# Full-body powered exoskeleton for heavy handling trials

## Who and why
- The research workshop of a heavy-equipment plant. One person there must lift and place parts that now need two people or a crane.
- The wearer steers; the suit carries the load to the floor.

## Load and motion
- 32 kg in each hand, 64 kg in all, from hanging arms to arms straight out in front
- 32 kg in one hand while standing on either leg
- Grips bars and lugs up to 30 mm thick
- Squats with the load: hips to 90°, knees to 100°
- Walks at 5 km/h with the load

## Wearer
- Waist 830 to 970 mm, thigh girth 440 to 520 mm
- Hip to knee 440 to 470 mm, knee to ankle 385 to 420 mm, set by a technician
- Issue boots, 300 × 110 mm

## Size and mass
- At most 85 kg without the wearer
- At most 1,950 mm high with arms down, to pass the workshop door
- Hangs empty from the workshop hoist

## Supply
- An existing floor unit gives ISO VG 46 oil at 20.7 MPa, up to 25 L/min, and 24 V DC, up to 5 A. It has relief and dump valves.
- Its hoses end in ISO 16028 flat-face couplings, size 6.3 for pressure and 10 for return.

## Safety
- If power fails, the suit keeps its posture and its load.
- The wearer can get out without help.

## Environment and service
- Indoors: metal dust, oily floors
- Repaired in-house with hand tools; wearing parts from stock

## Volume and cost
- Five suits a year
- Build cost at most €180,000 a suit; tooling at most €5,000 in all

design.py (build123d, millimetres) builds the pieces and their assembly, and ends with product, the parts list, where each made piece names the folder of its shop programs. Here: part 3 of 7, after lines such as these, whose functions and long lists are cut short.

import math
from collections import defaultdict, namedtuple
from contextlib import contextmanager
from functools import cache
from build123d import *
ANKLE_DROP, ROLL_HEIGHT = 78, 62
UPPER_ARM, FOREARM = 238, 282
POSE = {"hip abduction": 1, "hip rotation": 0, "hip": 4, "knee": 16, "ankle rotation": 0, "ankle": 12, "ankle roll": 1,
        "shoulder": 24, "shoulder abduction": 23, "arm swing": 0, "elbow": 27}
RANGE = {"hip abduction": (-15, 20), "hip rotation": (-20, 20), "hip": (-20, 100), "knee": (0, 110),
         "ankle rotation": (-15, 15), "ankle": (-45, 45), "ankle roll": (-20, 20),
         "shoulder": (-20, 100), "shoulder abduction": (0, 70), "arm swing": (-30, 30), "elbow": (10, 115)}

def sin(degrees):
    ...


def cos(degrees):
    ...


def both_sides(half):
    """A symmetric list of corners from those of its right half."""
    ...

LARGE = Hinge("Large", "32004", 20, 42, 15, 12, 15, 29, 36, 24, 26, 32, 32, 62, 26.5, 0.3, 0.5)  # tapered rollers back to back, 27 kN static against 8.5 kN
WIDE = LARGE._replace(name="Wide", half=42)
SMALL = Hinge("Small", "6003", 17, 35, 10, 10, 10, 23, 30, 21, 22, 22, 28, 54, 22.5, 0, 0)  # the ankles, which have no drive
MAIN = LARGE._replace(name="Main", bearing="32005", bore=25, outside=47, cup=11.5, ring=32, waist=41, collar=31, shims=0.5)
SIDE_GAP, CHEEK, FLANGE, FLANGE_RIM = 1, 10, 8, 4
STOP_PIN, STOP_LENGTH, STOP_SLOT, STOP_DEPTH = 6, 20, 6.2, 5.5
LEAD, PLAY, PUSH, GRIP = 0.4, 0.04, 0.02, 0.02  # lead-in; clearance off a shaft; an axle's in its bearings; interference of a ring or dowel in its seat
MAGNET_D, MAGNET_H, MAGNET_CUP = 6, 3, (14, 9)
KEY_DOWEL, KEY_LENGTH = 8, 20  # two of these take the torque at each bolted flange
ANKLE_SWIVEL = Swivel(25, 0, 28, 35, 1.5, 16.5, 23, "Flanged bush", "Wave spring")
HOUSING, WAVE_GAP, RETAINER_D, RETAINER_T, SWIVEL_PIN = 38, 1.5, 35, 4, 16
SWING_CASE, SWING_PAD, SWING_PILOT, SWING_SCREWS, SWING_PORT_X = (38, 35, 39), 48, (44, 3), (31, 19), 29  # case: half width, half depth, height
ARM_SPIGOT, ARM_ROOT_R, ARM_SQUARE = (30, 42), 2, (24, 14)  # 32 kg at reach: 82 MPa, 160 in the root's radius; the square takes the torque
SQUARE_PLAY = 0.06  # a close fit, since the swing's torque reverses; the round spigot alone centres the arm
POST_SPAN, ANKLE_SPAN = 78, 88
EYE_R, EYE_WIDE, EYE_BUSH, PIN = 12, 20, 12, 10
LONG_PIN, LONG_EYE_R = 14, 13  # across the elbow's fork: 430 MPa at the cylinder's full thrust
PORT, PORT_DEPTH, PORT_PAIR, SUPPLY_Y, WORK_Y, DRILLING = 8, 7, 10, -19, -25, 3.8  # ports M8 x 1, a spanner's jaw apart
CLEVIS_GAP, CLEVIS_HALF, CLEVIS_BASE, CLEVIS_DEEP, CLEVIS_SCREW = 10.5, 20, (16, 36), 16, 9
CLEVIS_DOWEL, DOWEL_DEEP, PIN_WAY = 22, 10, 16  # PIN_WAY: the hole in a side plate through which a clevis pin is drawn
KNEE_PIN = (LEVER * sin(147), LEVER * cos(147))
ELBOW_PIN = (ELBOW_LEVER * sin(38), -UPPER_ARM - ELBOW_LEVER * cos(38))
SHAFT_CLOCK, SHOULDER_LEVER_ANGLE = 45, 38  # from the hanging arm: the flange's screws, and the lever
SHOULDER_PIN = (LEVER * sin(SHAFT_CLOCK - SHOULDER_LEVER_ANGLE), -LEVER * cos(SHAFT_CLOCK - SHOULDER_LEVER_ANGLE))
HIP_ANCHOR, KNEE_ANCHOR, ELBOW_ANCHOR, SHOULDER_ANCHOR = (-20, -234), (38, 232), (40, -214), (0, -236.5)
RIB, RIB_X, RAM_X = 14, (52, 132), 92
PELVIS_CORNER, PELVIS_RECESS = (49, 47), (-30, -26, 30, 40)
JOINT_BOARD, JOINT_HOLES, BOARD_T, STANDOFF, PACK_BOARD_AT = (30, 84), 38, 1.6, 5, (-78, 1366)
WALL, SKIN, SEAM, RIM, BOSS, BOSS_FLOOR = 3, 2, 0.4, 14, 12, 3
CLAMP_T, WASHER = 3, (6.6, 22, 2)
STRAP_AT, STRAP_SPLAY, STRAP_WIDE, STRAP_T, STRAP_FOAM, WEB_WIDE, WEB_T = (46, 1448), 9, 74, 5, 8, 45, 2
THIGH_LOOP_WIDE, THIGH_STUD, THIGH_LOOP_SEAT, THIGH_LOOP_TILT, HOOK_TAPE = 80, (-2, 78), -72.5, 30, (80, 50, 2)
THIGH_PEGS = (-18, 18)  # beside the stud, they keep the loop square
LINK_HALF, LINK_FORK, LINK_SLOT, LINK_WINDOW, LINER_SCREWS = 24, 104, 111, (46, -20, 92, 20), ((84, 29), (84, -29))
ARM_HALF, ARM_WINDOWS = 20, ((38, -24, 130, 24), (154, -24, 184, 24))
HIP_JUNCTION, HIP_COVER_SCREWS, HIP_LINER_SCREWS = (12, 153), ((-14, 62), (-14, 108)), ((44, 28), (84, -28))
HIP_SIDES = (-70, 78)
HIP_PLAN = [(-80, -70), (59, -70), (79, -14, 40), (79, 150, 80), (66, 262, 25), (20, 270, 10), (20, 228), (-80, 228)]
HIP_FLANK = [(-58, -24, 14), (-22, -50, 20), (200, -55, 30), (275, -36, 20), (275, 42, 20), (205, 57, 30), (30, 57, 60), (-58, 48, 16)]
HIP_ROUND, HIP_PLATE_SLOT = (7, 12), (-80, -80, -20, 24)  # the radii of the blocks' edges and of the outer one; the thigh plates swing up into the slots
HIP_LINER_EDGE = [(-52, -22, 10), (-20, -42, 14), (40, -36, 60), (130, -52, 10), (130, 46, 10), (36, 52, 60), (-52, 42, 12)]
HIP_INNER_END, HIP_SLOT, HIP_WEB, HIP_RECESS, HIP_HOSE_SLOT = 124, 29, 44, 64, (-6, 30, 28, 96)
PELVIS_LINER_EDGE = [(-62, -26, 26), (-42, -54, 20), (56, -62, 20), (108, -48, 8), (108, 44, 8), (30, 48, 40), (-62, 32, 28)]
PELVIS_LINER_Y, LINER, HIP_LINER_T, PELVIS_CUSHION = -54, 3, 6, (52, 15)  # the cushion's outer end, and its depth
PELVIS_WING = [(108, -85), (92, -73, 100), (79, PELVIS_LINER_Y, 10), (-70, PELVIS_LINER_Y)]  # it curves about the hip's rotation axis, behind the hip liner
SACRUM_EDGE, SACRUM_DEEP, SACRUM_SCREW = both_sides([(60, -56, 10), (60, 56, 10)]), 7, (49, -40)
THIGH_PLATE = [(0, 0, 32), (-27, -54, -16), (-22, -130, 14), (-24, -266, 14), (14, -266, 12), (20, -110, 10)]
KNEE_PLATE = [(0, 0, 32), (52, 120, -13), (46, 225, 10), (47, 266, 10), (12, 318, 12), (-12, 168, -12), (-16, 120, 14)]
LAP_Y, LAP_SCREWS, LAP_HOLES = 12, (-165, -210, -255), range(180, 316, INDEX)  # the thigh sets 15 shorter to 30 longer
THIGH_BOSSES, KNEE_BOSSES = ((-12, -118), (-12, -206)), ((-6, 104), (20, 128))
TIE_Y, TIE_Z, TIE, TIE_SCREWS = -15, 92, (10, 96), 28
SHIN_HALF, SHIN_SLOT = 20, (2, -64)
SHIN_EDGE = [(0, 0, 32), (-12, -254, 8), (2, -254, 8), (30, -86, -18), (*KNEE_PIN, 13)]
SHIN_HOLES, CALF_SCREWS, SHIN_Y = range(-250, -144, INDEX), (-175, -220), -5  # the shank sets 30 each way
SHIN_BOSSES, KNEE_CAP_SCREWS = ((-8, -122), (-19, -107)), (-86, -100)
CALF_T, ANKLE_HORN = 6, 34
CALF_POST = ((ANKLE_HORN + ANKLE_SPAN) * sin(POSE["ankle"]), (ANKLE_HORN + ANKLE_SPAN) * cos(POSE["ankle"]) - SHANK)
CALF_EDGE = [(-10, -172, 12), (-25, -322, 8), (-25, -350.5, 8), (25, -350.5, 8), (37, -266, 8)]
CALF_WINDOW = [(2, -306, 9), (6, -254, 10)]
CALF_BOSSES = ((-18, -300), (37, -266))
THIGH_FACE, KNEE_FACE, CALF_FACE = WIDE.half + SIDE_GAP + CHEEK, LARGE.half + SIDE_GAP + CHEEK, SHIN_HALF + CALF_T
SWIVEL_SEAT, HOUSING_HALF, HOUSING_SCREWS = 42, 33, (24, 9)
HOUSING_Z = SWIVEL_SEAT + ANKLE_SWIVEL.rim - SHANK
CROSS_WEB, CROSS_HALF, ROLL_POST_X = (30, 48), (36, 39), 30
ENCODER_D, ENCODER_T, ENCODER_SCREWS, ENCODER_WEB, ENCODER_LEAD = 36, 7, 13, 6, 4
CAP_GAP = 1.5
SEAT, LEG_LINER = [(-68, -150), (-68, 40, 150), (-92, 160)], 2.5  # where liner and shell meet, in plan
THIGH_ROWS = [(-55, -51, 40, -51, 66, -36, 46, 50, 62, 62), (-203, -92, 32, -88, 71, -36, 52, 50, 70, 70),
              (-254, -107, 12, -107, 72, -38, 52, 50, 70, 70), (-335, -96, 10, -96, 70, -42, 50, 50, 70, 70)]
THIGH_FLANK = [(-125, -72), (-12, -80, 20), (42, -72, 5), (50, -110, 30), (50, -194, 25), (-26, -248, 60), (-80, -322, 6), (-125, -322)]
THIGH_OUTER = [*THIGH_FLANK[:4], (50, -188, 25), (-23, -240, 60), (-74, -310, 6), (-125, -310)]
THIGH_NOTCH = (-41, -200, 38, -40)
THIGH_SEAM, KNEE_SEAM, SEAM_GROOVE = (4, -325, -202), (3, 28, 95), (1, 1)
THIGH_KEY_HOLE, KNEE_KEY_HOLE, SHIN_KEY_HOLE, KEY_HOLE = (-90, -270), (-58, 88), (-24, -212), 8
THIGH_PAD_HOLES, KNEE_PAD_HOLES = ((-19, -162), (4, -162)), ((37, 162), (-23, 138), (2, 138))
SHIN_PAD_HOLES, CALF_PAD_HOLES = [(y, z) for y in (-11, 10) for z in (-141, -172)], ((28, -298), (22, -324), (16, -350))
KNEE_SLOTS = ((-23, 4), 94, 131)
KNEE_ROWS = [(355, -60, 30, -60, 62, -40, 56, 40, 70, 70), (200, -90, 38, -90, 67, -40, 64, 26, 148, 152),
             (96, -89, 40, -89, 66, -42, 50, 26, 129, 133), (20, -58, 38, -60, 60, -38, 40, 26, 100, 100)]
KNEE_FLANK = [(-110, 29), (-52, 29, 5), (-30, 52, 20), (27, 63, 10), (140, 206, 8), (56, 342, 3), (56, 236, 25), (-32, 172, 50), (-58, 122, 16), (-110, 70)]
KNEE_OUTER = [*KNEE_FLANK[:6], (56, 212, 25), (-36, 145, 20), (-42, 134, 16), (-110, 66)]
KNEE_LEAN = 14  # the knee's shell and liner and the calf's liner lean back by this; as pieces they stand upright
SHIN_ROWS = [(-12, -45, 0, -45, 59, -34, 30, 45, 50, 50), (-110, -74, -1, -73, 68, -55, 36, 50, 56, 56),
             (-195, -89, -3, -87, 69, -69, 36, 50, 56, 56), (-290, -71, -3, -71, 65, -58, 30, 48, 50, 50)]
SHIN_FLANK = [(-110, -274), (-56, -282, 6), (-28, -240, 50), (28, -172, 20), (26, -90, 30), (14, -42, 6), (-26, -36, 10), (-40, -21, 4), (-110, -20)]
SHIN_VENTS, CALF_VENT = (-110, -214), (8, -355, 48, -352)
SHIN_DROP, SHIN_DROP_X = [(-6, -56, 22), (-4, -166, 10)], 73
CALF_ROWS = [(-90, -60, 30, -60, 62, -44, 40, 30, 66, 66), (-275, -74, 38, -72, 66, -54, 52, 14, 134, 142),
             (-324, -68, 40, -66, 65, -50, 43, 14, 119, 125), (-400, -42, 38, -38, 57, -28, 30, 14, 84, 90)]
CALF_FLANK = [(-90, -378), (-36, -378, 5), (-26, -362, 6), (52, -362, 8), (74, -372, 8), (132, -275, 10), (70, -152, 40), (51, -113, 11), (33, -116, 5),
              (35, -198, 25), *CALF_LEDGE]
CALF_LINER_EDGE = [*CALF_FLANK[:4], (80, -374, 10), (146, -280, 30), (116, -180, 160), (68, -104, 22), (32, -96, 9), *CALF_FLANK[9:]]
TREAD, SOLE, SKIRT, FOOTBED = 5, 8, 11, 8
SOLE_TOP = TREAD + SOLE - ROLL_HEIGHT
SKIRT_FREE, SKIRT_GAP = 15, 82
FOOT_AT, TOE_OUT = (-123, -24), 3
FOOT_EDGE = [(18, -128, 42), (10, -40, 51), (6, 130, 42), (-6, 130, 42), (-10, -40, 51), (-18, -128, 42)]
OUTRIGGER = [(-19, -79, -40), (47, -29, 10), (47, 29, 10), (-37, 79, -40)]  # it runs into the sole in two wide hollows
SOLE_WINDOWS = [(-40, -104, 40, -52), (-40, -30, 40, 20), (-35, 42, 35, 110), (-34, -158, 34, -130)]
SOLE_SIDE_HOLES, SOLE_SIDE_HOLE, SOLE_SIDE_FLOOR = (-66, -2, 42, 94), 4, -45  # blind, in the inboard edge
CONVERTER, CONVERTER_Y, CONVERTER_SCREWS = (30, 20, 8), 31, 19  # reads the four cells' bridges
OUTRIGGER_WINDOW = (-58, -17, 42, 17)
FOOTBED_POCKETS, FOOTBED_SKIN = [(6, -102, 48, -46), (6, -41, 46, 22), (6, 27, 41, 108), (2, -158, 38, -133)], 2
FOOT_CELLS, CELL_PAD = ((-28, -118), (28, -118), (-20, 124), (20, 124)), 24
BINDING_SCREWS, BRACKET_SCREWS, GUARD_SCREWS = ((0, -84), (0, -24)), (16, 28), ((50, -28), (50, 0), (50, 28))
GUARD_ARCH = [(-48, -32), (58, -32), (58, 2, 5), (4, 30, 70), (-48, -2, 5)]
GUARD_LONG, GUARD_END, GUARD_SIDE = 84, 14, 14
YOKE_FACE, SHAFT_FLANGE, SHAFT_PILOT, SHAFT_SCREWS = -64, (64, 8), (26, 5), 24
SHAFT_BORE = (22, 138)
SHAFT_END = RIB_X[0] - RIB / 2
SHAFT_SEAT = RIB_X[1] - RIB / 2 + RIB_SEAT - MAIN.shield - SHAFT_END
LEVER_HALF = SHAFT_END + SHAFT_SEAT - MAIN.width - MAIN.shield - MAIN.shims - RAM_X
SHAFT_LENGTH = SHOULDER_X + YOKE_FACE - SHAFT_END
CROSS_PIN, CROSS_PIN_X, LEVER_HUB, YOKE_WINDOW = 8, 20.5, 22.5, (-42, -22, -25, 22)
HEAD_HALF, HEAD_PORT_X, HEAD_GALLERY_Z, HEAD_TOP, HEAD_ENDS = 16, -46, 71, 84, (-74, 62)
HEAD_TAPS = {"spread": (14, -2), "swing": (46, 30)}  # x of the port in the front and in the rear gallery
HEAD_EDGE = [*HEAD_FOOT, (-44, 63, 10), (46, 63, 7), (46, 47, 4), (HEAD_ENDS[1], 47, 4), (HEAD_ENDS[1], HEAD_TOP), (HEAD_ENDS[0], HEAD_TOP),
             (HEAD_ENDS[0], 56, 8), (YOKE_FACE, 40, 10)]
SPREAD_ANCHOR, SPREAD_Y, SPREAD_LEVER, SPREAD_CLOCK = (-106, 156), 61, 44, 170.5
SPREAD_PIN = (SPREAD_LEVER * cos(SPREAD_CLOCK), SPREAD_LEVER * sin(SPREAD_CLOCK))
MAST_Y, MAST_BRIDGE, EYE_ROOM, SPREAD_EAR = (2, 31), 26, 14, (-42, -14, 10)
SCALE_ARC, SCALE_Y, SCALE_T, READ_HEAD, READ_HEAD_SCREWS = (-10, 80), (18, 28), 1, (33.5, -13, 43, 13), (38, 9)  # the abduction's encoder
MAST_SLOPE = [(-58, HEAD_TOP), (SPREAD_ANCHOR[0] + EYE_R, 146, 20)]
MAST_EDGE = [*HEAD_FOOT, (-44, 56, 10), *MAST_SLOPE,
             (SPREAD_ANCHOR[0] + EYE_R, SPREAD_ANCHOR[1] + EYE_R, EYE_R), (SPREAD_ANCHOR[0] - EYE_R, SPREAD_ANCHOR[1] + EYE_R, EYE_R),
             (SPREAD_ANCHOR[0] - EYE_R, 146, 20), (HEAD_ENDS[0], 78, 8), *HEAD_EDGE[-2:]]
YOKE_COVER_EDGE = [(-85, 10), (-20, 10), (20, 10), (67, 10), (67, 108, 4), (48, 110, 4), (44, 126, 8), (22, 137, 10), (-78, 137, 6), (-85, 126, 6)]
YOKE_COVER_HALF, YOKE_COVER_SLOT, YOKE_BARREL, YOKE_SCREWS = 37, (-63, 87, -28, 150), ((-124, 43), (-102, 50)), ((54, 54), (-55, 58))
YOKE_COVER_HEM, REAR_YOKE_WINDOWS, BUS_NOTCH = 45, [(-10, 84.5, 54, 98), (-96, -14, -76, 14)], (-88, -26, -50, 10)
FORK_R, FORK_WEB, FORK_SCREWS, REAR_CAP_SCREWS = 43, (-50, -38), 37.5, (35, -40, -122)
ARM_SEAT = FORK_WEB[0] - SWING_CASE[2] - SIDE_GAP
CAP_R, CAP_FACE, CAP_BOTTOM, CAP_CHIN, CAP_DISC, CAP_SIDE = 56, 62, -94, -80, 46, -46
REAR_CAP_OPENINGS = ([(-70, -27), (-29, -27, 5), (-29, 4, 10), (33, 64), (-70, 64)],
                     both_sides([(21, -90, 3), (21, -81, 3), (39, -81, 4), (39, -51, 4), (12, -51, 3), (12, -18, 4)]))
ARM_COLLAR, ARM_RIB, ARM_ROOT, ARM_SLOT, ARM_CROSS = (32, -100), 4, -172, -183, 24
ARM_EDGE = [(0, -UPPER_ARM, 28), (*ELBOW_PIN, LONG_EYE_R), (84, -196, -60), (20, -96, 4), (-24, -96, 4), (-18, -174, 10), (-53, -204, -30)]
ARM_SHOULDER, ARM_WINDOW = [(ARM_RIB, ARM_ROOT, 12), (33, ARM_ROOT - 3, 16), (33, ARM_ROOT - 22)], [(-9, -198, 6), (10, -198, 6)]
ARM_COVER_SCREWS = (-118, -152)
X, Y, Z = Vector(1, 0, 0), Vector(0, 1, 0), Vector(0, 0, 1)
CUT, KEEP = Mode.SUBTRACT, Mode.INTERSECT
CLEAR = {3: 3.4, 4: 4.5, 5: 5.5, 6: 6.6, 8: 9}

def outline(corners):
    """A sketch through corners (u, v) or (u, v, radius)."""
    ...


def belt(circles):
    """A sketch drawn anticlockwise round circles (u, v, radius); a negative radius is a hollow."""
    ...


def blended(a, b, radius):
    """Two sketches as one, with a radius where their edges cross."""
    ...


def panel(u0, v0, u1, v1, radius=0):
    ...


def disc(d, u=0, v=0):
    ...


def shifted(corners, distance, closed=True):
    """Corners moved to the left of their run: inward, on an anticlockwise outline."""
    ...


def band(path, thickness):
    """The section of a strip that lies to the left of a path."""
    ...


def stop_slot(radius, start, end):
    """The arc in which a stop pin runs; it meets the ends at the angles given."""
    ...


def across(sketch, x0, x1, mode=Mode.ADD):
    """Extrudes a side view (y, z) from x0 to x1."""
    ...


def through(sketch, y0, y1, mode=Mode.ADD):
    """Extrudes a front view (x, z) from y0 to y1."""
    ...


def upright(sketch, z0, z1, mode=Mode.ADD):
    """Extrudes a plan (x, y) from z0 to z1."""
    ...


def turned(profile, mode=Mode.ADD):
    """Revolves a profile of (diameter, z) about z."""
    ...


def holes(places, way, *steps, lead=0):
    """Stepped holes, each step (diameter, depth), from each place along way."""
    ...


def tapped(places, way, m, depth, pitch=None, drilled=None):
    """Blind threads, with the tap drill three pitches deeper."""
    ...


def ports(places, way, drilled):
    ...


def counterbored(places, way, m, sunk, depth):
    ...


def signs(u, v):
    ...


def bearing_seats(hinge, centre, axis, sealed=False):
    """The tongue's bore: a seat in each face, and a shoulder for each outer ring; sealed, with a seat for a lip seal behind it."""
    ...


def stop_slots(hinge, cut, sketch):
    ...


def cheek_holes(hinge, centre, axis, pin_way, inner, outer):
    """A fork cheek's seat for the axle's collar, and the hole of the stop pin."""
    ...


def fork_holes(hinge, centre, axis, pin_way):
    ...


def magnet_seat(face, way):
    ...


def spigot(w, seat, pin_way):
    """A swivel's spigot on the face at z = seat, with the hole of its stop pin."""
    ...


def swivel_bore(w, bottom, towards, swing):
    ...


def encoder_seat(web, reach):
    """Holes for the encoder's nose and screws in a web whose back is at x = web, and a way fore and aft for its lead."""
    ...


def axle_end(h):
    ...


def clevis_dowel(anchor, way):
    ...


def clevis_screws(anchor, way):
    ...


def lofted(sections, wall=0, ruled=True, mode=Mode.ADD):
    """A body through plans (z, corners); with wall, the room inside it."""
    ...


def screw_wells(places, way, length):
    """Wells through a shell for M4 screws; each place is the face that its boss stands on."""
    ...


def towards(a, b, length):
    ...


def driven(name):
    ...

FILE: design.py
def hip_hood(wall):
    """Two rounded blocks and the web between them; with wall, the room inside."""
    flank, (small, large) = outline(shifted(HIP_FLANK, wall)), HIP_ROUND
    with BuildPart() as p:
        across(flank, HIP_SIDES[0] + wall, -HIP_SLOT - wall)
        across(flank, HIP_SLOT + wall, HIP_SIDES[1] - wall)
        *inner, _ = p.faces().filter_by(Axis.X).sort_by(Axis.X)
        fillet([edge for face in inner for edge in face.edges()], small - wall)
        fillet(p.faces().sort_by(Axis.X)[-1].edges(), large - wall)
        across(flank & panel(HIP_WEB, -80, 300, 80), -HIP_SLOT - 2 * small, HIP_SLOT + 2 * small)
        upright(outline(shifted(HIP_PLAN, wall)), -80, 80, KEEP)
    return p.part


@cache
def make_hip_cover_l():
    """Hood over the hip arm: two front blocks with the hoses between them, and the encoder's recess outboard."""
    web, plate, hood, hollow = axle_end(WIDE) + CAP_GAP, WIDE.half + SIDE_GAP, hip_hood(0), hip_hood(SKIN)
    with BuildPart() as room:
        add(hollow)
        across(outline([(-44, -80), (230, -80), (230, 47), (20, 47), (-44, 40, 12)]), 3 - plate, plate - 3)
        across(panel(-42, -80, 230, -20), HIP_SIDES[0] + HIP_ROUND[0] + 1, web)
        across(disc(HIP_RECESS + 2 * WALL), web, 90, CUT)
        for x, y in HIP_COVER_SCREWS:
            upright(disc(BOSS, x, y), LARGE.radius, 80, CUT)
        across(disc(BOSS, *HIP_LINER_SCREWS[1]), ARM_HALF, 90, CUT)
    with BuildPart() as p:
        add(hood)
        add(room.part, mode=CUT)
        upright(panel(-90, HIP_INNER_END, 56, 256, 8), -80, 80, CUT)  # round the rotation fork and the hose block
        upright(panel(-90, 240, 30, 300), -80, 80, CUT)
        upright(panel(*HIP_HOSE_SLOT, 6), 0, 80, CUT)  # the hoses rise through it as the hip bends
        for s in (-1, 1):
            across(panel(*HIP_PLATE_SLOT, 6), s * (plate - 1), s * (plate + CHEEK + 1), CUT)
        holes([(90, 0, 0)], -X, (HIP_RECESS, 90 - web - ENCODER_WEB))
        encoder_seat(web, HIP_RECESS / 2 + WALL + 1)
        screw_wells([(x, y, LARGE.radius) for x, y in HIP_COVER_SCREWS], -Z, 40)
        screw_wells([(ARM_HALF, *HIP_LINER_SCREWS[1])], -X, 70)
        holes([(-90, y, z) for y, z in HIP_LINER_SCREWS], X, (BOSS + 1, 30))
    return p.part


@cache
def make_hip_liner_l():
    """A hollow cushion with a round rim."""
    seat = HIP_SIDES[0]
    with BuildPart() as p:
        across(outline(HIP_LINER_EDGE), seat - HIP_LINER_T, seat)
        fillet(p.faces().sort_by(Axis.X)[0].edges(), HIP_LINER_T - 1)
        across(outline(shifted(HIP_LINER_EDGE, 3.5)), seat - HIP_LINER_T + SKIN, seat, CUT)
        for y, z in HIP_LINER_SCREWS:
            across(disc(BOSS, y, z), seat - HIP_LINER_T, -ARM_HALF)
        screw_wells([(-ARM_HALF, y, z) for y, z in HIP_LINER_SCREWS], X, 60)
    return p.part


@cache
def make_pelvis_liner_l():
    """A hollow cushion, and a wing that closes the band to the hip liner."""
    y, (end, deep), edge = PELVIS_LINER_Y, PELVIS_CUSHION, shifted(PELVIS_LINER_EDGE, 1)
    cushion = [*edge[:2], (end, -60, 20), (end, 45, 20), (20, 45, 40), edge[-1]]
    with BuildPart() as room:
        through(outline(shifted(cushion, SKIN)), y - deep + SKIN, y)
        fillet(room.faces().sort_by(Axis.Y)[0].edges(), deep - LINER - 1 - SKIN)
    with BuildPart() as bosses:
        for x, z in LINER_SCREWS:
            through(disc(BOSS, x, z), -90, -LINK_HALF)
        upright(outline([*shifted(PELVIS_WING, 1, closed=False), (-70, 0), (PELVIS_WING[0][0], 0)]), -80, 80, KEEP)
    with BuildPart() as p:
        through(outline(cushion), y - deep, y)
        fillet(p.faces().sort_by(Axis.Y)[0].edges(), deep - LINER - 1)
        upright(band(PELVIS_WING, LINER), -80, 80)
        through(outline(PELVIS_LINER_EDGE), -100, 0, KEEP)
        add(room.part, mode=CUT)
        add(bosses.part)
        screw_wells([(x, -LINK_HALF, z) for x, z in LINER_SCREWS], Y, 60)
    return p.part


@cache
def make_sacrum_cover():
    """Between the pelvis liners, over the screws of the pelvis plate, whose face is y = 0."""
    with BuildPart() as p:
        through(outline(SACRUM_EDGE), -SACRUM_DEEP, 0)
        fillet(p.faces().sort_by(Axis.Y)[0].edges(), 3)
        through(outline(shifted(SACRUM_EDGE, WALL)), WALL - SACRUM_DEEP, 0, CUT)
        through(panel(*PELVIS_RECESS, 8), -SACRUM_DEEP, 1 - SACRUM_DEEP, CUT)
        for x, z in both_sides([SACRUM_SCREW]):
            through(disc(BOSS, x, z), -SACRUM_DEEP, 0)
        screw_wells([(x, 0, z) for x, z in both_sides([SACRUM_SCREW])], Y, SACRUM_DEEP)
    return p.part


# ================================================================ thigh and shank
@cache
def make_thigh_plate():
    """One of a pair that forks over the hip; the hip axis is the origin."""
    t = CHEEK / 2
    with BuildPart() as p:
        across(belt(THIGH_PLATE), -t, t)
        across(belt([(8, -60, 10), (10, -132, 9)]), -t, t, CUT)
        across(belt([(-14, -146, 11), (-14, -180, 11)]), -t, t, CUT)
        cheek_holes(WIDE, (0, 0, 0), X, -Z, -t, t)
        holes([(t, LAP_Y, z) for z in LAP_SCREWS], -X, (CLEAR[8], CHEEK))
        holes([(t, y, z) for y, z in clevis_screws(HIP_ANCHOR, -1)], -X, (CLEAR[6], CHEEK))
        holes([(t, *clevis_dowel(HIP_ANCHOR, -1))], -X, (STOP_PIN + GRIP, CHEEK))
        holes([(t, *HIP_ANCHOR)], -X, (PIN_WAY, CHEEK))
        holes([(t, y, z) for y, z in THIGH_BOSSES], -X, (4, CHEEK))
    return p.part


def tie_screws():
    return [(TIE_Y, TIE_Z + s * TIE_SCREWS) for s in (-1, 1)]


@cache
def make_knee_plate_l():
    """Laps inside the thigh plate on a row of index holes and forks over the knee, which is the origin."""
    t = CHEEK / 2
    with BuildPart() as p:
        across(belt(KNEE_PLATE), -t, t)
        across(belt([(14, 50, 8), (22, 102, 9)]), -t, t, CUT)
        cheek_holes(LARGE, (0, 0, 0), X, Z, -t, t)
        holes([(t, LAP_Y, z) for z in LAP_HOLES], -X, (8, CHEEK))
        counterbored([(t, y, z) for y, z in clevis_screws(KNEE_ANCHOR, 1)], -X, 6, 6.2, CHEEK)
        holes([(t, *clevis_dowel(KNEE_ANCHOR, 1))], -X, (STOP_PIN + GRIP, CHEEK))
        holes([(t, *KNEE_ANCHOR)], -X, (PIN_WAY, CHEEK))
        holes([(t, y, z) for y, z in tie_screws()], -X, (CLEAR[5], CHEEK))
        holes([(t, y, z) for y, z in KNEE_BOSSES], -X, (4, CHEEK))
        holes([(t, *THIGH_STUD)], -X, (6, CHEEK))
    return p.part


@cache
def make_thigh_tie():
    """Closes the front of the knee fork and carries the leg's board."""
    half, (t, h) = LARGE.half + SIDE_GAP, TIE
    with BuildPart() as p:
        through(panel(-half, -h / 2, half, h / 2, 3), -t / 2, t / 2)
        through(panel(-18, -28, 18, 28, 8), -t / 2, t / 2, CUT)
        holes([(0, -t / 2, s * JOINT_HOLES) for s in (-1, 1)], Y, (3, t))
        for s in (-1, 1):
            tapped([(s * half, 0, z) for z in (-TIE_SCREWS, TIE_SCREWS)], X * -s, 5, 11.5)
    return p.part


@cache
def make_shin():
    """The knee's barrel and lever, and the beam on which the calf plates are indexed."""
    low, high = driven("knee")
    floor, end = SHIN_SLOT
    with BuildPart() as p:
        across(disc(2 * LARGE.radius), -LARGE.half, LARGE.half)
        chamfer(p.edges().filter_by(GeomType.CIRCLE), LEAD)
        across(belt(SHIN_EDGE), -SHIN_HALF, SHIN_HALF)
        through(panel(-CLEVIS_GAP, end, CLEVIS_GAP, 60, 8), floor, 60, CUT)
        through(panel(-CLEVIS_GAP, -252, CLEVIS_GAP, -76, 8), -60, 60, CUT)
        bearing_seats(LARGE, (0, 0, 0), X, sealed=True)
        stop_slots(LARGE, across, stop_slot(LARGE.stop, 90 - low, 90 - high))
        holes([(SHIN_HALF, *KNEE_PIN)], -X, (PIN, 2 * SHIN_HALF), lead=LEAD)
        holes([(SHIN_HALF, SHIN_Y, z) for z in SHIN_HOLES], -X, (8, 2 * SHIN_HALF))
        holes([(SHIN_HALF, y, z) for y, z in [*SHIN_BOSSES, *[(0, z) for z in KNEE_CAP_SCREWS]]], -X, (4, 2 * SHIN_HALF))
    return p.part


def housing_screws():
    return [(y, HOUSING_Z + HOUSING / 2 + z) for y, z in signs(*HOUSING_SCREWS)]


@cache
def make_calf_plate():
    t = CALF_T / 2
    with BuildPart() as p:
        across(belt(CALF_EDGE), -t, t)
        holes([(t, SHIN_Y, z) for z in CALF_SCREWS], -X, (CLEAR[8], CALF_T))
        holes([(t, y, z) for y, z in housing_screws()], -X, (CLEAR[6], CALF_T))
        holes([(t, y, z) for y, z in CALF_BOSSES], -X, (4, CALF_T))
        holes([(t, *CALF_POST)], -X, (5, CALF_T))
        across(belt(CALF_WINDOW), -t, t, CUT)
    return p.part


@cache
def make_ankle_housing():
    with BuildPart() as p:
        upright(panel(-SHIN_HALF, -HOUSING_HALF, SHIN_HALF, HOUSING_HALF, 3), 0, HOUSING)
        swivel_bore(ANKLE_SWIVEL, 0, [270], RANGE["ankle rotation"])
        for s in (-1, 1):
            tapped([(s * SHIN_HALF, y, z - HOUSING_Z) for y, z in housing_screws()], X * -s, 6, 11.5)
    return p.part


@cache
def make_ankle_swivel():
    """Spigot of the ankle's rotation on the tongue of its flexion, which is the origin."""
    r, (low, high) = SMALL.radius, RANGE["ankle"]
    with BuildPart() as p:
        across(outline([(-r, -r, r), (r, -r, r), (r, SWIVEL_SEAT), (-r, SWIVEL_SEAT)]), -SMALL.half, SMALL.half)
        spigot(ANKLE_SWIVEL, SWIVEL_SEAT, -Y)
        bearing_seats(SMALL, (0, 0, 0), X)
        stop_slots(SMALL, across, stop_slot(SMALL.stop, 270 + low, 270 + high))
        for s in (-1, 1):
            tapped([(s * SMALL.half, y, SWIVEL_SEAT - 6) for y in (-9, 9)], X * -s, 4, 8.5)
    return p.part


def roll_posts():
    """The roll springs' posts on the bracket, each POST_SPAN under its post on the cross in the stance."""
    z, a = sum(CROSS_WEB) / 2 - POST_SPAN, POSE["ankle roll"]
    return [(x * cos(a) - z * sin(a), z * cos(a) + x * sin(a)) for x in (-ROLL_POST_X, ROLL_POST_X)]


@cache
def make_ankle_cross():
    """Fork of the ankle's flexion above the tongue of its roll, which is the origin; the inboard cheek has the spring's horn."""
    r, inner, (w, d) = SMALL.radius, SMALL.half + SIDE_GAP, CROSS_HALF
    low, high = RANGE["ankle roll"]
    with BuildPart() as p:
        upright(panel(-w, -d, w, d), *CROSS_WEB)
        through(outline([(-r, -r, r), (r, -r, r), (r, CROSS_WEB[0]), (-r, CROSS_WEB[0])]), -SMALL.half, SMALL.half)
        for s in (-1, 1):
            across(outline([(-r, CROSS_WEB[1]), (r, CROSS_WEB[1]), (r, ANKLE_DROP + r, r), (-r, ANKLE_DROP + r, r)]), s * inner, s * (inner + CHEEK))
            tapped([(x, s * d, sum(CROSS_WEB) / 2) for x in (-ROLL_POST_X, ROLL_POST_X)], Y * -s, 5, 9)
        across(belt([(0, ANKLE_DROP, r), (0, ANKLE_DROP + ANKLE_HORN, 7)]), -inner - CHEEK, -inner)
        upright(panel(-17, -24, 17, 24, 9), CROSS_WEB[0] + 4, CROSS_WEB[1], CUT)
        holes([(-inner - CHEEK, 0, ANKLE_DROP + ANKLE_HORN)], X, (5, CHEEK))
        fork_holes(SMALL, (0, 0, ANKLE_DROP), X, -Z)
        bearing_seats(SMALL, (0, 0, 0), Y)
        stop_slots(SMALL, through, stop_slot(SMALL.stop, 270 + low, 270 + high))
    return p.part


@cache
def make_ankle_bracket():
    """Fork of the ankle's roll, on the sole's outrigger."""
    r, inner, (w, d) = SMALL.radius, SMALL.half + SIDE_GAP, CROSS_HALF
    top = -r - 4
    with BuildPart() as p:
        upright(panel(-w - 1, -d, w + 1, d), SOLE_TOP, top)
        for s in (-1, 1):
            through(outline([(-r, top), (r, top), (r, r, r), (-r, r, r)]), s * inner, s * (inner + CHEEK))
            tapped([(x, s * d, z) for x, z in roll_posts()], Y * -s, 5, 9)
        upright(panel(-22, -18, 22, 18, 8), SOLE_TOP, top, CUT)
        fork_holes(SMALL, (0, 0, 0), Y, -Z)
        tapped([(x, y, SOLE_TOP) for x, y in signs(*BRACKET_SCREWS)], Z, 6, 14)
    return p.part


# ================================================================ foot
def on_foot(places):
    """From the footbed's own plan to that of the left ankle."""
    return [(FOOT_AT[0] + x * cos(TOE_OUT) - y * sin(TOE_OUT), FOOT_AT[1] + x * sin(TOE_OUT) + y * cos(TOE_OUT), *rest) for x, y, *rest in places]


def sole_outline(thickness):
    toe, _, *heel_and_inside = on_foot(FOOT_EDGE)
    upright(belt([toe, *OUTRIGGER, *heel_and_inside]), 0, thickness)


@cache
def sole_blank():
    with BuildPart() as p:
        sole_outline(SOLE)
        for u0, v0, u1, v1 in SOLE_WINDOWS:
            upright(outline(on_foot([(u0, v0, 12), (u1, v0, 12), (u1, v1, 12), (u0, v1, 12)])), 0, SOLE, CUT)
        upright(panel(*OUTRIGGER_WINDOW, 8), 0, SOLE, CUT)
        holes([(x, y, 0) for x, y in signs(*BRACKET_SCREWS)], Z, (CLEAR[6], SOLE), lead=3.45)
        holes([(x, y, 0) for x, y in on_foot(FOOT_CELLS)], Z, (6, SOLE))
        holes([(x, y, 0) for x, y in GUARD_SCREWS], Z, (4, SOLE))
        holes([(x, y, 0) for x, y in on_foot([(s * CONVERTER_SCREWS, CONVERTER_Y) for s in (-1, 1)])], Z, (3, SOLE))
    return p.part


def sole_side_holes():
    """Where each is drilled from, its way and its depth."""
    edge = min(x - r for x, _, r in FOOT_EDGE)
    return [(x, y, SOLE / 2) for x, y in on_foot([(edge, y) for y in SOLE_SIDE_HOLES])], X * cos(TOE_OUT) + Y * sin(TOE_OUT), SOLE_SIDE_FLOOR - edge


@cache
def make_sole_l():
    blank, (mouths, way, depth) = sole_blank(), sole_side_holes()
    with BuildPart() as p:
        add(blank)
        holes(mouths, way, (SOLE_SIDE_HOLE, depth))
    return p.part


@cache
def make_tread():
    with BuildPart() as p:
        sole_outline(TREAD)
    return p.part


@cache
def make_dust_skirt():
    """Soft foam round the load cells, squeezed between sole and footbed; their lead leaves by the gap."""
    with BuildPart() as p:
        upright(belt([(x, y, r - 2) for x, y, r in FOOT_EDGE]), 0, SKIRT_FREE)
        upright(belt([(x, y, r - 13) for x, y, r in FOOT_EDGE]), 0, SKIRT_FREE, CUT)
        upright(panel(0, SKIRT_GAP - 5, 70, SKIRT_GAP + 5), 0, SKIRT_FREE, CUT)
    return p.part

@cache
def make_footbed():
    with BuildPart() as p:
        upright(belt(FOOT_EDGE), 0, FOOTBED)
        for x0, y0, x1, y1 in FOOTBED_POCKETS:
            for s in (-1, 1):
                upright(panel(s * x0, y0, s * x1, y1, 8), 0, FOOTBED - FOOTBED_SKIN, CUT)
        holes([(x, y, FOOTBED) for x, y in FOOT_CELLS], -Z, (CLEAR[6], FOOTBED), lead=3.45)
        holes([(x, y, FOOTBED) for x, y in BINDING_SCREWS], -Z, (5, FOOTBED))
    return p.part


@cache
def make_ankle_guard_l():
    """Two arches and an outer rail round the roll springs."""
    (x0, low), (x1, _) = GUARD_ARCH[:2]
    with BuildPart() as p:
        through(outline(GUARD_ARCH), -GUARD_LONG, GUARD_LONG)
        chamfer([e for f in p.faces().filter_by(Axis.Y) for e in f.edges()], 3)
        upright(panel(x0 - 10, GUARD_END - GUARD_LONG, x1 - GUARD_SIDE, GUARD_LONG - GUARD_END, 6), low - 1, 60, CUT)
        upright(panel(0, GUARD_END - GUARD_LONG + 6, x1 + 10, GUARD_LONG - GUARD_END - 6), 1, 60, CUT)
        for s in (-1, 1):
            through(outline(shifted(GUARD_ARCH, WALL)) & panel(x0, low, x1 - GUARD_SIDE - 6, 60), s * 60, s * (GUARD_LONG - 4), CUT)
            upright(panel(x1 - GUARD_SIDE + WALL, s * 36, x1 - WALL, s * (GUARD_LONG - 6)), low, 1 - WALL, CUT)
        for x, y in GUARD_SCREWS:
            upright(disc(BOSS - 0.5, x, y), SOLE_TOP, low + 1)
        screw_wells([(x, y, SOLE_TOP) for x, y in GUARD_SCREWS], -Z, 1 - SOLE_TOP)
    return p.part


# ================================================================ leg shells and liners
def leg_sections(rows):
    return [(z, [(-110, front), (cx, cy, 6), (x, y0, 16), (x, y1, 22), (rx, ry, 10), (-110, rear)])
            for z, front, cx, cy, x, y0, y1, rx, ry, rear in sorted(rows)]


def inboard(shift):
    return outline([*shifted(SEAT, shift, closed=False), (-150, SEAT[-1][1]), (-150, SEAT[0][1])])


def side_view(flank, outer, wall=0):
    """Trims to an outline, or to one that changes from the liner's to another outboard."""
    if outer:
        loft([Plane.YZ.offset(x) * outline(shifted(anticlockwise(edge), wall)) for x, edge in ((-120, flank), (SEAT[0][0] + 8, flank), (76, outer))], ruled=True, mode=KEEP)
    else:
        across(outline(shifted(anticlockwise(flank), wall)), -120, 120, KEEP)


def leg_shell(rows, flank, bosses, foot, drop=None, outer=None):
    """A faceted shell, open inboard, on two bosses that stand on the link at x = foot; a rim stiffens its open front edge."""
    with BuildPart() as rim:
        lofted(leg_sections(rows))
        lofted([(z, [(-120, y + RIM), (0, y + RIM), (0, 200), (-120, 200)]) for z, y, *_ in sorted(rows)], mode=CUT)
        upright(panel(-120, -200, SEAT[0][0] + WALL, 0), -500, 500, KEEP)
    with BuildPart() as room:
        lofted(leg_sections(rows), SKIN)
        add(rim.part, mode=CUT)
        side_view(flank, outer, SKIN)
        for y, z in bosses:
            across(disc(BOSS, y, z), foot, 90, CUT)
    with BuildPart() as p:
        lofted(leg_sections(rows))
        if drop:
            across(belt(drop), 50, SHIN_DROP_X)
            fillet(p.faces().sort_by(Axis.X)[-1].edges(), 3)
        side_view(flank, outer)
        upright(inboard(0), -500, 500, CUT)
        add(room.part, mode=CUT)
        screw_wells([(foot, y, z) for y, z in bosses], -X, 70)
    return p.part


def anticlockwise(corners):
    area = sum(a[0] * b[1] - b[0] * a[1] for a, b in zip(corners, corners[1:] + corners[:1]))
    return corners if area > 0 else corners[::-1]


def front_seam(rows, x, z0, z1):
    """A groove that follows the front's creases."""
    (width, depth), front = SEAM_GROOVE, [(y + (cy - y) * (x + 110) / (cx + 110), z) for z, y, cx, cy, *_ in sorted(rows)]
    groove = outline([*[(y + depth, z) for y, z in front], (-130, front[-1][1]), (-130, front[0][1])]) & panel(-130, z0, 0, z1)
    across(groove, x - width / 2, x + width / 2, CUT)


def key_hole(y, z):
    across(disc(KEY_HOLE, y, z), 10, 90, CUT)


def leg_liner(rows, flank, bosses, foot, pad_holes):
    """The panel that closes a shell on the wearer's side."""
    with BuildPart() as p:
        lofted(leg_sections(rows))
        across(outline(flank), -120, 120, KEEP)
        upright(band(SEAT, LEG_LINER), -500, 500, KEEP)
        for y, z in bosses:
            across(disc(BOSS, y, z), SEAT[0][0] - 2, -foot)
        screw_wells([(-foot, y, z) for y, z in bosses], X, 70)
        holes([(SEAT[0][0] + 1, y, z) for y, z in pad_holes], -X, (CLEAR[4], 10))
    return p.part


@cache
def make_thigh_shell_l():
    shell = leg_shell(THIGH_ROWS, THIGH_FLANK, THIGH_BOSSES, THIGH_FACE, outer=THIGH_OUTER)
    with BuildPart() as p:
        add(shell)
        through(panel(*THIGH_NOTCH, 3), -130, -30, CUT)  # for the hip cylinder's valve
        across(panel(-44, -100, 70, -50), -80, 62, CUT)
        across(panel(0, -300, 70, -90), -80, 62, CUT)
        across(panel(-48, -340, 70, -222), -80, 62, CUT)
        across(panel(-55, -279, -40, -260), -80, 48, CUT)
        front_seam(THIGH_ROWS, *THIGH_SEAM)
        key_hole(*THIGH_KEY_HOLE)
    return p.part


def stood_up(part):
    with BuildPart() as p:
        add(part.transform_shape(Matrix(Rot(KNEE_LEAN, 0, 0).wrapped.Transformation())))
    return p.part


@cache
def make_knee_shell_l():
    shell = leg_shell(KNEE_ROWS, KNEE_FLANK, KNEE_BOSSES, KNEE_FACE, outer=KNEE_OUTER)
    with BuildPart() as p:
        add(shell)
        across(outline([(-70, 130), (0, 130), (0, 142), (62, 142), (62, 360), (-70, 360)]), -100, 62, CUT)  # where the plates lap and the leads pass
        across(outline([(40, 214), (62, 230), (62, 360), (40, 360)]), 50, 90, CUT)
        across(panel(50, 324, 90, 360), -100, 90, CUT)
        across(outline([(-36, 10), (130, 10), (130, 174), (102, 174), (31, 84), (-36, 72)]), -100, 50.5, CUT)
        across(outline([(80, 128), (87, 160), (102, 174), (102, 128)]), 40, 90, CUT)
        across(disc(92), 50, 90, CUT)
        front_seam(KNEE_ROWS, *KNEE_SEAM)
        key_hole(*KNEE_KEY_HOLE)
    return stood_up(p.part)


@cache
def make_shin_shell_l():
    shell = leg_shell(SHIN_ROWS, SHIN_FLANK, SHIN_BOSSES, SHIN_HALF, SHIN_DROP)
    with BuildPart() as p:
        add(shell)
        across(panel(-36, -100, 70, 0), -80, 59, CUT)
        across(outline([(-35, -146), (-35, -241), (-21, -251), (70, -251), (70, -146)]), -80, 36, CUT)
        across(panel(8, -150, 70, -90), -80, 36, CUT)
        across(disc(88) + panel(-36, -44, -29, -20, 3), 50, 90, CUT)
        for z in SHIN_VENTS:
            through(panel(8, z - 1.5, 58, z + 1.5, 1.4), -100, -50, CUT)
        key_hole(*SHIN_KEY_HOLE)
    return p.part


@cache
def make_calf_shell_l():
    shell = leg_shell(CALF_ROWS, CALF_FLANK, CALF_BOSSES, CALF_FACE)
    with BuildPart() as p:
        add(shell)
        across(panel(-40, -296, 50, -150) - [disc(BOSS + 3, *boss) for boss in CALF_BOSSES], -100, 35, CUT)
        across(panel(-38, -400, 92, -352), -100, 52, CUT)
        through(panel(*CALF_VENT, 1.4), -100, -30, CUT)
    return p.part


@cache
def make_thigh_liner_l():
    return leg_liner(THIGH_ROWS, THIGH_FLANK, THIGH_BOSSES, THIGH_FACE, THIGH_PAD_HOLES)


@cache
def make_knee_liner_l():
    liner = leg_liner(KNEE_ROWS, KNEE_FLANK, KNEE_BOSSES, KNEE_FACE, KNEE_PAD_HOLES)
    ys, z0, z1 = KNEE_SLOTS
    with BuildPart() as p:
        add(liner)
        across(disc(WASHER[1] + 2, *THIGH_STUD), THIGH_LOOP_SEAT, SEAT[0][0])
        holes([(THIGH_LOOP_SEAT, *THIGH_STUD)], X, (CLEAR[6], 10))
        for w in THIGH_PEGS:
            across(disc(CLEAR[6] - 0.3, THIGH_STUD[0] + w * cos(THIGH_LOOP_TILT), THIGH_STUD[1] + w * sin(THIGH_LOOP_TILT)), THIGH_LOOP_SEAT - WEB_T - 0.5, SEAT[0][0] - 1)
        for y in ys:
            across(panel(y - 2, z0, y + 2, z1, 1.9), THIGH_LOOP_SEAT, SEAT[0][0] + 1, CUT)
    return stood_up(p.part)


@cache
def make_shin_liner_l():
    return leg_liner(SHIN_ROWS, SHIN_FLANK, SHIN_BOSSES, SHIN_HALF, SHIN_PAD_HOLES)


@cache
def make_calf_liner_l():
    """It stands out behind its shell."""
    return stood_up(leg_liner([(*row[:-2], 160, 160) for row in CALF_ROWS], CALF_LINER_EDGE, CALF_BOSSES, CALF_FACE, CALF_PAD_HOLES))


# ================================================================ shoulder
def shaft_profile():
    d, (flange, t), (pilot, h), top = MAIN.bore + GRIP, SHAFT_FLANGE, SHAFT_PILOT, SHAFT_LENGTH
    return [(0, 0), (d - 2, 0), (d, 1), (d, SHAFT_SEAT), (MAIN.collar, SHAFT_SEAT), (MAIN.collar, top - t - 2), (MAIN.collar + 4, top - t),
            (flange - 2, top - t), (flange, top - t + 1), (flange, top), (pilot - PLAY, top), (pilot - PLAY, top + h - 0.5), (pilot - 1, top + h), (0, top + h)]


def shaft_screws():
    return [(SHAFT_SCREWS * cos(a), SHAFT_SCREWS * sin(a), SHAFT_LENGTH) for a in range(0, 360, 90)]


def shaft_dowels():
    """Two for the left arm and two for the right."""
    return [(SHAFT_SCREWS * cos(a), SHAFT_SCREWS * sin(a), SHAFT_LENGTH) for a in (45, 135, 225, 315)]


def cross_pins():
    return [RAM_X - SHAFT_END + s * CROSS_PIN_X for s in (-1, 1)]


@cache
def make_shoulder_shaft():
    with BuildPart() as p:
        turned(shaft_profile())
        holes([(0, 0, 0)], Z, MAGNET_CUP)
        holes([(0, 0, SHAFT_LENGTH + SHAFT_PILOT[1])], -Z, SHAFT_BORE)
        holes(shaft_screws(), -Z, (CLEAR[8], SHAFT_FLANGE[1]))
        holes(shaft_dowels(), -Z, (KEY_DOWEL + GRIP, SHAFT_FLANGE[1]))
        holes([(-20, 0, z) for z in cross_pins()], X, (CROSS_PIN, 40))
    return p.part


def magnet_cup_profile():
    d, h = MAGNET_CUP[0] - 0.1, MAGNET_CUP[1]
    return [(0, 0), (d, 0), (d, h - LEAD), (d - 2 * LEAD, h), (0, h)]


@cache
def make_magnet_cup():
    """Keeps the encoder's magnet from the steel shaft, which would short its field."""
    with BuildPart() as p:
        turned(magnet_cup_profile())
        magnet_seat((0, 0, 0), Z)
    return p.part


@cache
def make_shoulder_lever():
    """Pinned on the shaft between its bearings; the cross pins lie along y."""
    half = LEVER_HALF
    with BuildPart() as p:
        across(disc(MAIN.collar), -half, half)
        across(panel(-LEVER_HUB, -LEVER_HUB, LEVER_HUB, LEVER_HUB, 12), 1 - half, half - 1)
        across(belt([(-10.5, -10.5, 12), (*SHOULDER_PIN, EYE_R), (10.5, -10.5, 12)]), -CLEVIS_HALF, CLEVIS_HALF)
        across(outline([(-4, 40), (-4, -28), (-40, -28), (-40, -70), (40, -70), (40, 40)]), -CLEVIS_GAP, CLEVIS_GAP, CUT)
        holes([(half, 0, 0)], -X, (MAIN.bore + GRIP + PLAY, 2 * half), lead=LEAD)
        holes([(CLEVIS_HALF, *SHOULDER_PIN)], -X, (PIN, 2 * CLEVIS_HALF), lead=LEAD)
        holes([(s * CROSS_PIN_X, LEVER_HUB, 0) for s in (-1, 1)], -Y, (CROSS_PIN - GRIP, 2 * LEVER_HUB))
    return p.part


def head_taps():
    """(name, x, y) of the ports in the top of the yoke's manifold."""
    return [(name, x, y) for name, xs in {"in": (HEAD_PORT_X, HEAD_PORT_X), **HEAD_TAPS}.items() for x, y in zip(xs, (-PORT_PAIR, PORT_PAIR))]


def yoke_feet(rear):
    """Where a cover's screws enter the yoke."""
    return [(x, y if rear else -HEAD_HALF, z) for (x, z), y in zip(YOKE_SCREWS, (HEAD_HALF, MAST_Y[1]))]


@cache
def make_yoke_l():
    """Tongue of the shoulder's abduction on the end of the flexion shaft, with the arm's manifold and the mast of the abduction cylinder."""
    r, (low, high), (ax, az) = LARGE.radius, driven("shoulder abduction"), SPREAD_ANCHOR
    with BuildPart() as p:
        through(outline([(YOKE_FACE, -r), (r, -r, r), (r, r, r), (YOKE_FACE, r)]), -r, r)
        through(outline(HEAD_EDGE), -HEAD_HALF, HEAD_HALF)
        through(outline(MAST_EDGE), *MAST_Y)
        through(outline([(HEAD_PORT_X, HEAD_TOP), (*MAST_SLOPE[0], 8), towards(*MAST_SLOPE, 8), (YOKE_FACE, HEAD_GALLERY_Z)]), MAST_Y[0], HEAD_HALF)
        through(panel(ax - EYE_R, az - EYE_R, ax + EYE_R, az + MAST_BRIDGE, EYE_R), HEAD_HALF, SPREAD_Y + CLEVIS_HALF)
        across(panel(SPREAD_Y - CLEVIS_GAP, az - 2 * EYE_R, SPREAD_Y + CLEVIS_GAP, az + EYE_ROOM, 3), ax - EYE_R, ax + EYE_R, CUT)
        holes([(ax, SPREAD_Y + CLEVIS_HALF, az)], -Y, (PIN - GRIP, 2 * CLEVIS_HALF + 2), lead=LEAD)
        through(panel(*YOKE_WINDOW, 8), -r, r, CUT)
        bearing_seats(LARGE, (0, 0, 0), Y)
        stop_slots(LARGE, through, stop_slot(LARGE.stop, 270 + low, 270 + high))
        holes([(YOKE_FACE, 0, 0)], X, (SHAFT_PILOT[0], SHAFT_PILOT[1] + 1), lead=LEAD)
        holes([(YOKE_FACE, s * SHAFT_SCREWS, 0) for s in (-1, 1)], X, (KEY_DOWEL - GRIP, KEY_LENGTH - SHAFT_FLANGE[1]))
        tapped([(YOKE_FACE, y, z) for y, z in signs(*[SHAFT_SCREWS * cos(SHAFT_CLOCK)] * 2)], X, 8, 14)
        for x, way, drilled in zip(HEAD_ENDS, (X, -X), (HEAD_ENDS[1] - HEAD_ENDS[0], PORT_DEPTH + 1)):
            ports([(x, y, HEAD_GALLERY_Z) for y in (-PORT_PAIR, PORT_PAIR)], way, drilled)
        ports([(x, y, HEAD_TOP) for _, x, y in head_taps()], -Z, HEAD_TOP - HEAD_GALLERY_Z)
        tapped(yoke_feet(False), Y, 4, 9)
        tapped(yoke_feet(True), -Y, 4, 9)
    return p.part


def yoke_cover(rear):
    """Half of the shoulder's top housing and of the barrel round the shaft, toward -y."""
    (neck_x, neck_r), (ring_x, ring_r) = YOKE_BARREL
    half, end, feet = YOKE_COVER_HALF, -CAP_R - 3, [(x, -abs(y), z) for x, y, z in yoke_feet(rear)]
    with BuildPart() as room:
        through(outline(shifted(YOKE_COVER_EDGE, SKIN)), WALL - half, 10)
        across(disc(2 * (ring_r - SKIN)), ring_x + WALL, 0)
        across(disc(2 * (neck_r - SKIN)), neck_x - 1, ring_x + WALL)
        for x, y, z in feet:
            through(disc(BOSS - 1, x, z), -half, y, CUT)
    with BuildPart() as p:
        through(outline(YOKE_COVER_EDGE), -half, 10)
        fillet(p.faces().sort_by(Axis.Y)[0].edges(), 3.5)
        across(disc(2 * ring_r), ring_x, end)
        across(disc(2 * neck_r), neck_x, ring_x)
        add(room.part, mode=CUT)
        through(disc(2 * -end), -80, 80, CUT)
        through(panel(end, -80, 90, 34), -80, 80, CUT)
        through(panel(20, -80, 90, YOKE_COVER_HEM), -80, 80, CUT)
        through(panel(*YOKE_COVER_SLOT, 8), -80, 80, CUT)
        across(panel(-20, HEAD_GALLERY_Z - 10, 20, HEAD_GALLERY_Z + 10, 8), 50, 90, CUT)
        through(panel(-150, -80, 90, 150), -SEAM, 80, CUT)
        screw_wells(feet, Y, 30)
        if rear:
            for window in REAR_YOKE_WINDOWS:
                through(panel(*window, 4), -80, 80, CUT)
            across(panel(-MAST_Y[1] - 1, HEAD_TOP, 10, 150), -100, YOKE_COVER_SLOT[0], CUT)
            upright(panel(*BUS_NOTCH, 6), -80, 0, CUT)
    return p.part


@cache
def make_yoke_cover_l():
    return yoke_cover(rear=False)


@cache
def make_rear_yoke_cover_r():
    """Open for the mast, the four hoses and the leads."""
    return yoke_cover(rear=True)


def fork_screws(rear=False):
    return [(FORK_SCREWS * cos(a), FORK_SCREWS * sin(a)) for a in (REAR_CAP_SCREWS if rear else (0, 90, 180))]


@cache
def make_shoulder_fork_l():
    """Fork of the abduction: the rear cheek has the ears for its cylinder, and the swing's actuator hangs under the web."""
    inner, (bottom, top), wide, (px, pz) = LARGE.half + SIDE_GAP, FORK_WEB, SWING_CASE[0], SPREAD_PIN
    outer, cheek, ear = inner + CHEEK, belt([(0, 0, FORK_R), (3 - wide, bottom + 3, 3), (wide - 3, bottom + 3, 3)]), belt([(px, pz, EYE_R), SPREAD_EAR])
    with BuildPart() as p:
        through(cheek, -outer, outer)
        across(panel(-inner, top, inner, 60, 8), -70, 70, CUT)
        through(blended(cheek, ear, 9), inner, outer)
        through(ear, outer, SPREAD_Y + CLEVIS_HALF)
        across(panel(SPREAD_Y - CLEVIS_GAP, pz - EYE_ROOM, SPREAD_Y + CLEVIS_GAP, 60, 3), -70, 0, CUT)
        holes([(px, SPREAD_Y + CLEVIS_HALF, pz)], -Y, (PIN - GRIP, SPREAD_Y + CLEVIS_HALF - inner), lead=LEAD)
        fork_holes(LARGE, (0, 0, 0), Y, -Z)
        holes([(0, 0, bottom)], Z, (SWING_PILOT[0], top - bottom), lead=LEAD)
        counterbored([(x, y, top) for x, y in signs(*SWING_SCREWS)], -Z, 6, 2, top - bottom)
        holes([(s * SWING_SCREWS[0], 0, bottom) for s in (-1, 1)], Z, (STOP_PIN - GRIP, top - bottom))
        holes([(READ_HEAD_SCREWS[0], inner, s * READ_HEAD_SCREWS[1]) for s in (-1, 1)], Y, (CLEAR[3], CHEEK))
        holes([(READ_HEAD_SCREWS[0], inner, 0)], Y, (CLEAR[5], CHEEK))  # for the read head's lead
        for s in (-1, 1):
            holes([(x, s * outer, z) for x, z in fork_screws(s > 0)], Y * -s, (4, 2 * CHEEK))
    return p.part


def shoulder_cap(rear):
    """Half of the housing round the fork, toward -y; the front one has a round face plate."""
    edge = [(-CAP_R + 2, CAP_BOTTOM, 5), (CAP_R - 2, CAP_BOTTOM, 5), (CAP_R, CAP_R, CAP_R - 2), (-CAP_R, CAP_R, CAP_R - 2)]
    cheek = LARGE.half + SIDE_GAP + CHEEK
    side = [(-CAP_FACE - 2, CAP_CHIN + 1), (-cheek - 4, CAP_BOTTOM - 1), (20, CAP_BOTTOM - 1), (20, 90), (-CAP_FACE - 2, 90)]
    with BuildPart() as room:
        through(outline(shifted(edge, SKIN)), 4.5 - CAP_FACE, 0)
        across(outline(shifted(side, WALL)), -90, 90, KEEP)
    with BuildPart() as p:
        through(outline(edge), -CAP_FACE, -SEAM)
        chamfer(p.faces().sort_by(Axis.Y)[0].edges(), 4)
        across(outline(side), -90, 90, KEEP)
        upright(disc(2 * ARM_COLLAR[0] + 12), ARM_COLLAR[1] + 1, CAP_BOTTOM + 1)
        through(panel(-90, -120, 90, 90), -SEAM, 60, CUT)
        add(room.part, mode=CUT)
        upright(disc(2 * ARM_COLLAR[0] + 4), ARM_COLLAR[1], CAP_CHIN, CUT)
        through(panel(-90, CAP_SIDE, 90, 90), -YOKE_COVER_HALF - 1, 0, CUT)
        if not rear:
            through(disc(CAP_DISC + 4), -CAP_FACE, 2 - CAP_FACE, CUT)
            through(disc(CAP_DISC), -CAP_FACE - 1, 2 - CAP_FACE)
        for x, z in fork_screws(rear):
            through(disc(BOSS - 1, x, z), 4 - CAP_FACE, -cheek)
        screw_wells([(x, -cheek, z) for x, z in fork_screws(rear)], Y, 25)
    return p.part


@cache
def make_shoulder_cap():
    return shoulder_cap(rear=False)


@cache
def make_rear_shoulder_cap_r():
    """Cut back for the abduction's rod; the swing's valve and hoses stand out through it."""
    cap = shoulder_cap(rear=True)
    with BuildPart() as p:
        add(cap)
        for opening in REAR_CAP_OPENINGS:
            through(outline(opening), -CAP_FACE - 1, -SWING_CASE[1], CUT)
        holes([(READ_HEAD_SCREWS[0], -CAP_FACE, 0)], Y, (CLEAR[6], 6))
    return p.part


# ================================================================ arm
@cache
def make_upper_arm():
    """Spigot, cross-ribbed shaft and the elbow's fork with its round shoulders and open cheeks; the shoulder's centre is the origin."""
    inner, (r, collar), (d, length), (flats, deep) = SMALL.half + SIDE_GAP, ARM_COLLAR, ARM_SPIGOT, ARM_SQUARE
    outer, top, root = inner + CHEEK, ARM_SEAT + length, d + 3 * ARM_ROOT_R + 1
    with BuildPart() as p:
        across(belt(ARM_EDGE), -outer, outer)
        upright(disc(120), collar, 0, CUT)
        for s in (-1, 1):
            pocket = outline([(s * x, *rest) for x, *rest in [(ARM_RIB, collar, 8), *ARM_SHOULDER, (50, ARM_SHOULDER[-1][1]), (50, collar)]])
            through(pocket, -50, -ARM_RIB, CUT)
            through(pocket, ARM_RIB, 50, CUT)
            beyond = (pocket & panel(s * ARM_CROSS, -UPPER_ARM, s * 50, collar)).face()
            through(beyond.fillet_2d(6, [beyond.vertices().sort_by_distance((0, ARM_ROOT))[0]]), -ARM_RIB, ARM_RIB, CUT)
            tapped([(s * ARM_CROSS, 0, z) for z in ARM_COVER_SCREWS], X * -s, 4, 9)
        upright(disc(2 * r), collar, ARM_SEAT)
        through(panel(-inner, -320, inner, ARM_SLOT, 11), -60, 60, CUT)
        across(belt(ARM_WINDOW), -outer, outer, CUT)
        turned([(0, ARM_SEAT - 1), (root, ARM_SEAT - 1), (root, ARM_SEAT), (d - PLAY, ARM_SEAT, ARM_ROOT_R), (d - PLAY, top - LEAD), (d - PLAY - 2 * LEAD, top), (0, top)])
        upright(disc(root) - panel(*[(SQUARE_PLAY - flats) / 2] * 2, *[(flats - SQUARE_PLAY) / 2] * 2), top - deep, top, CUT)
        tapped([(0, 0, top)], -Z, 8, 18)
        fork_holes(SMALL, (0, 0, -UPPER_ARM), X, Z)
        holes([(outer, *ELBOW_PIN)], -X, (LONG_PIN, 2 * outer), lead=LEAD)
    return p.part


def arm_sections(rows):
    return [(z, [(-10, front - 1), (w - 12, front + 3, 10), (w, front + 20, 12), (w, rear, 6), (-10, rear)]) for z, w, front, rear in sorted(rows)]


def arm_cover(rows, bosses, foot, past):
    """A half shell against the side of an arm's rib."""
    with BuildPart() as room:
        lofted(arm_sections(rows), WALL - 0.5)
        for y, z in bosses:
            across(disc(BOSS - 1, y, z), foot, 60, CUT)
    with BuildPart() as p:
        lofted(arm_sections(rows))
        upright(panel(-20, -60, ARM_RIB + SEAM, 90), -300, 0, CUT)
        upright(panel(-20, -60, 60, 90), rows[-1][0] + past, rows[0][0] - past, KEEP)
        add(room.part, mode=CUT)
        screw_wells([(foot, y, z) for y, z in bosses], -X, 30)
    return p.part
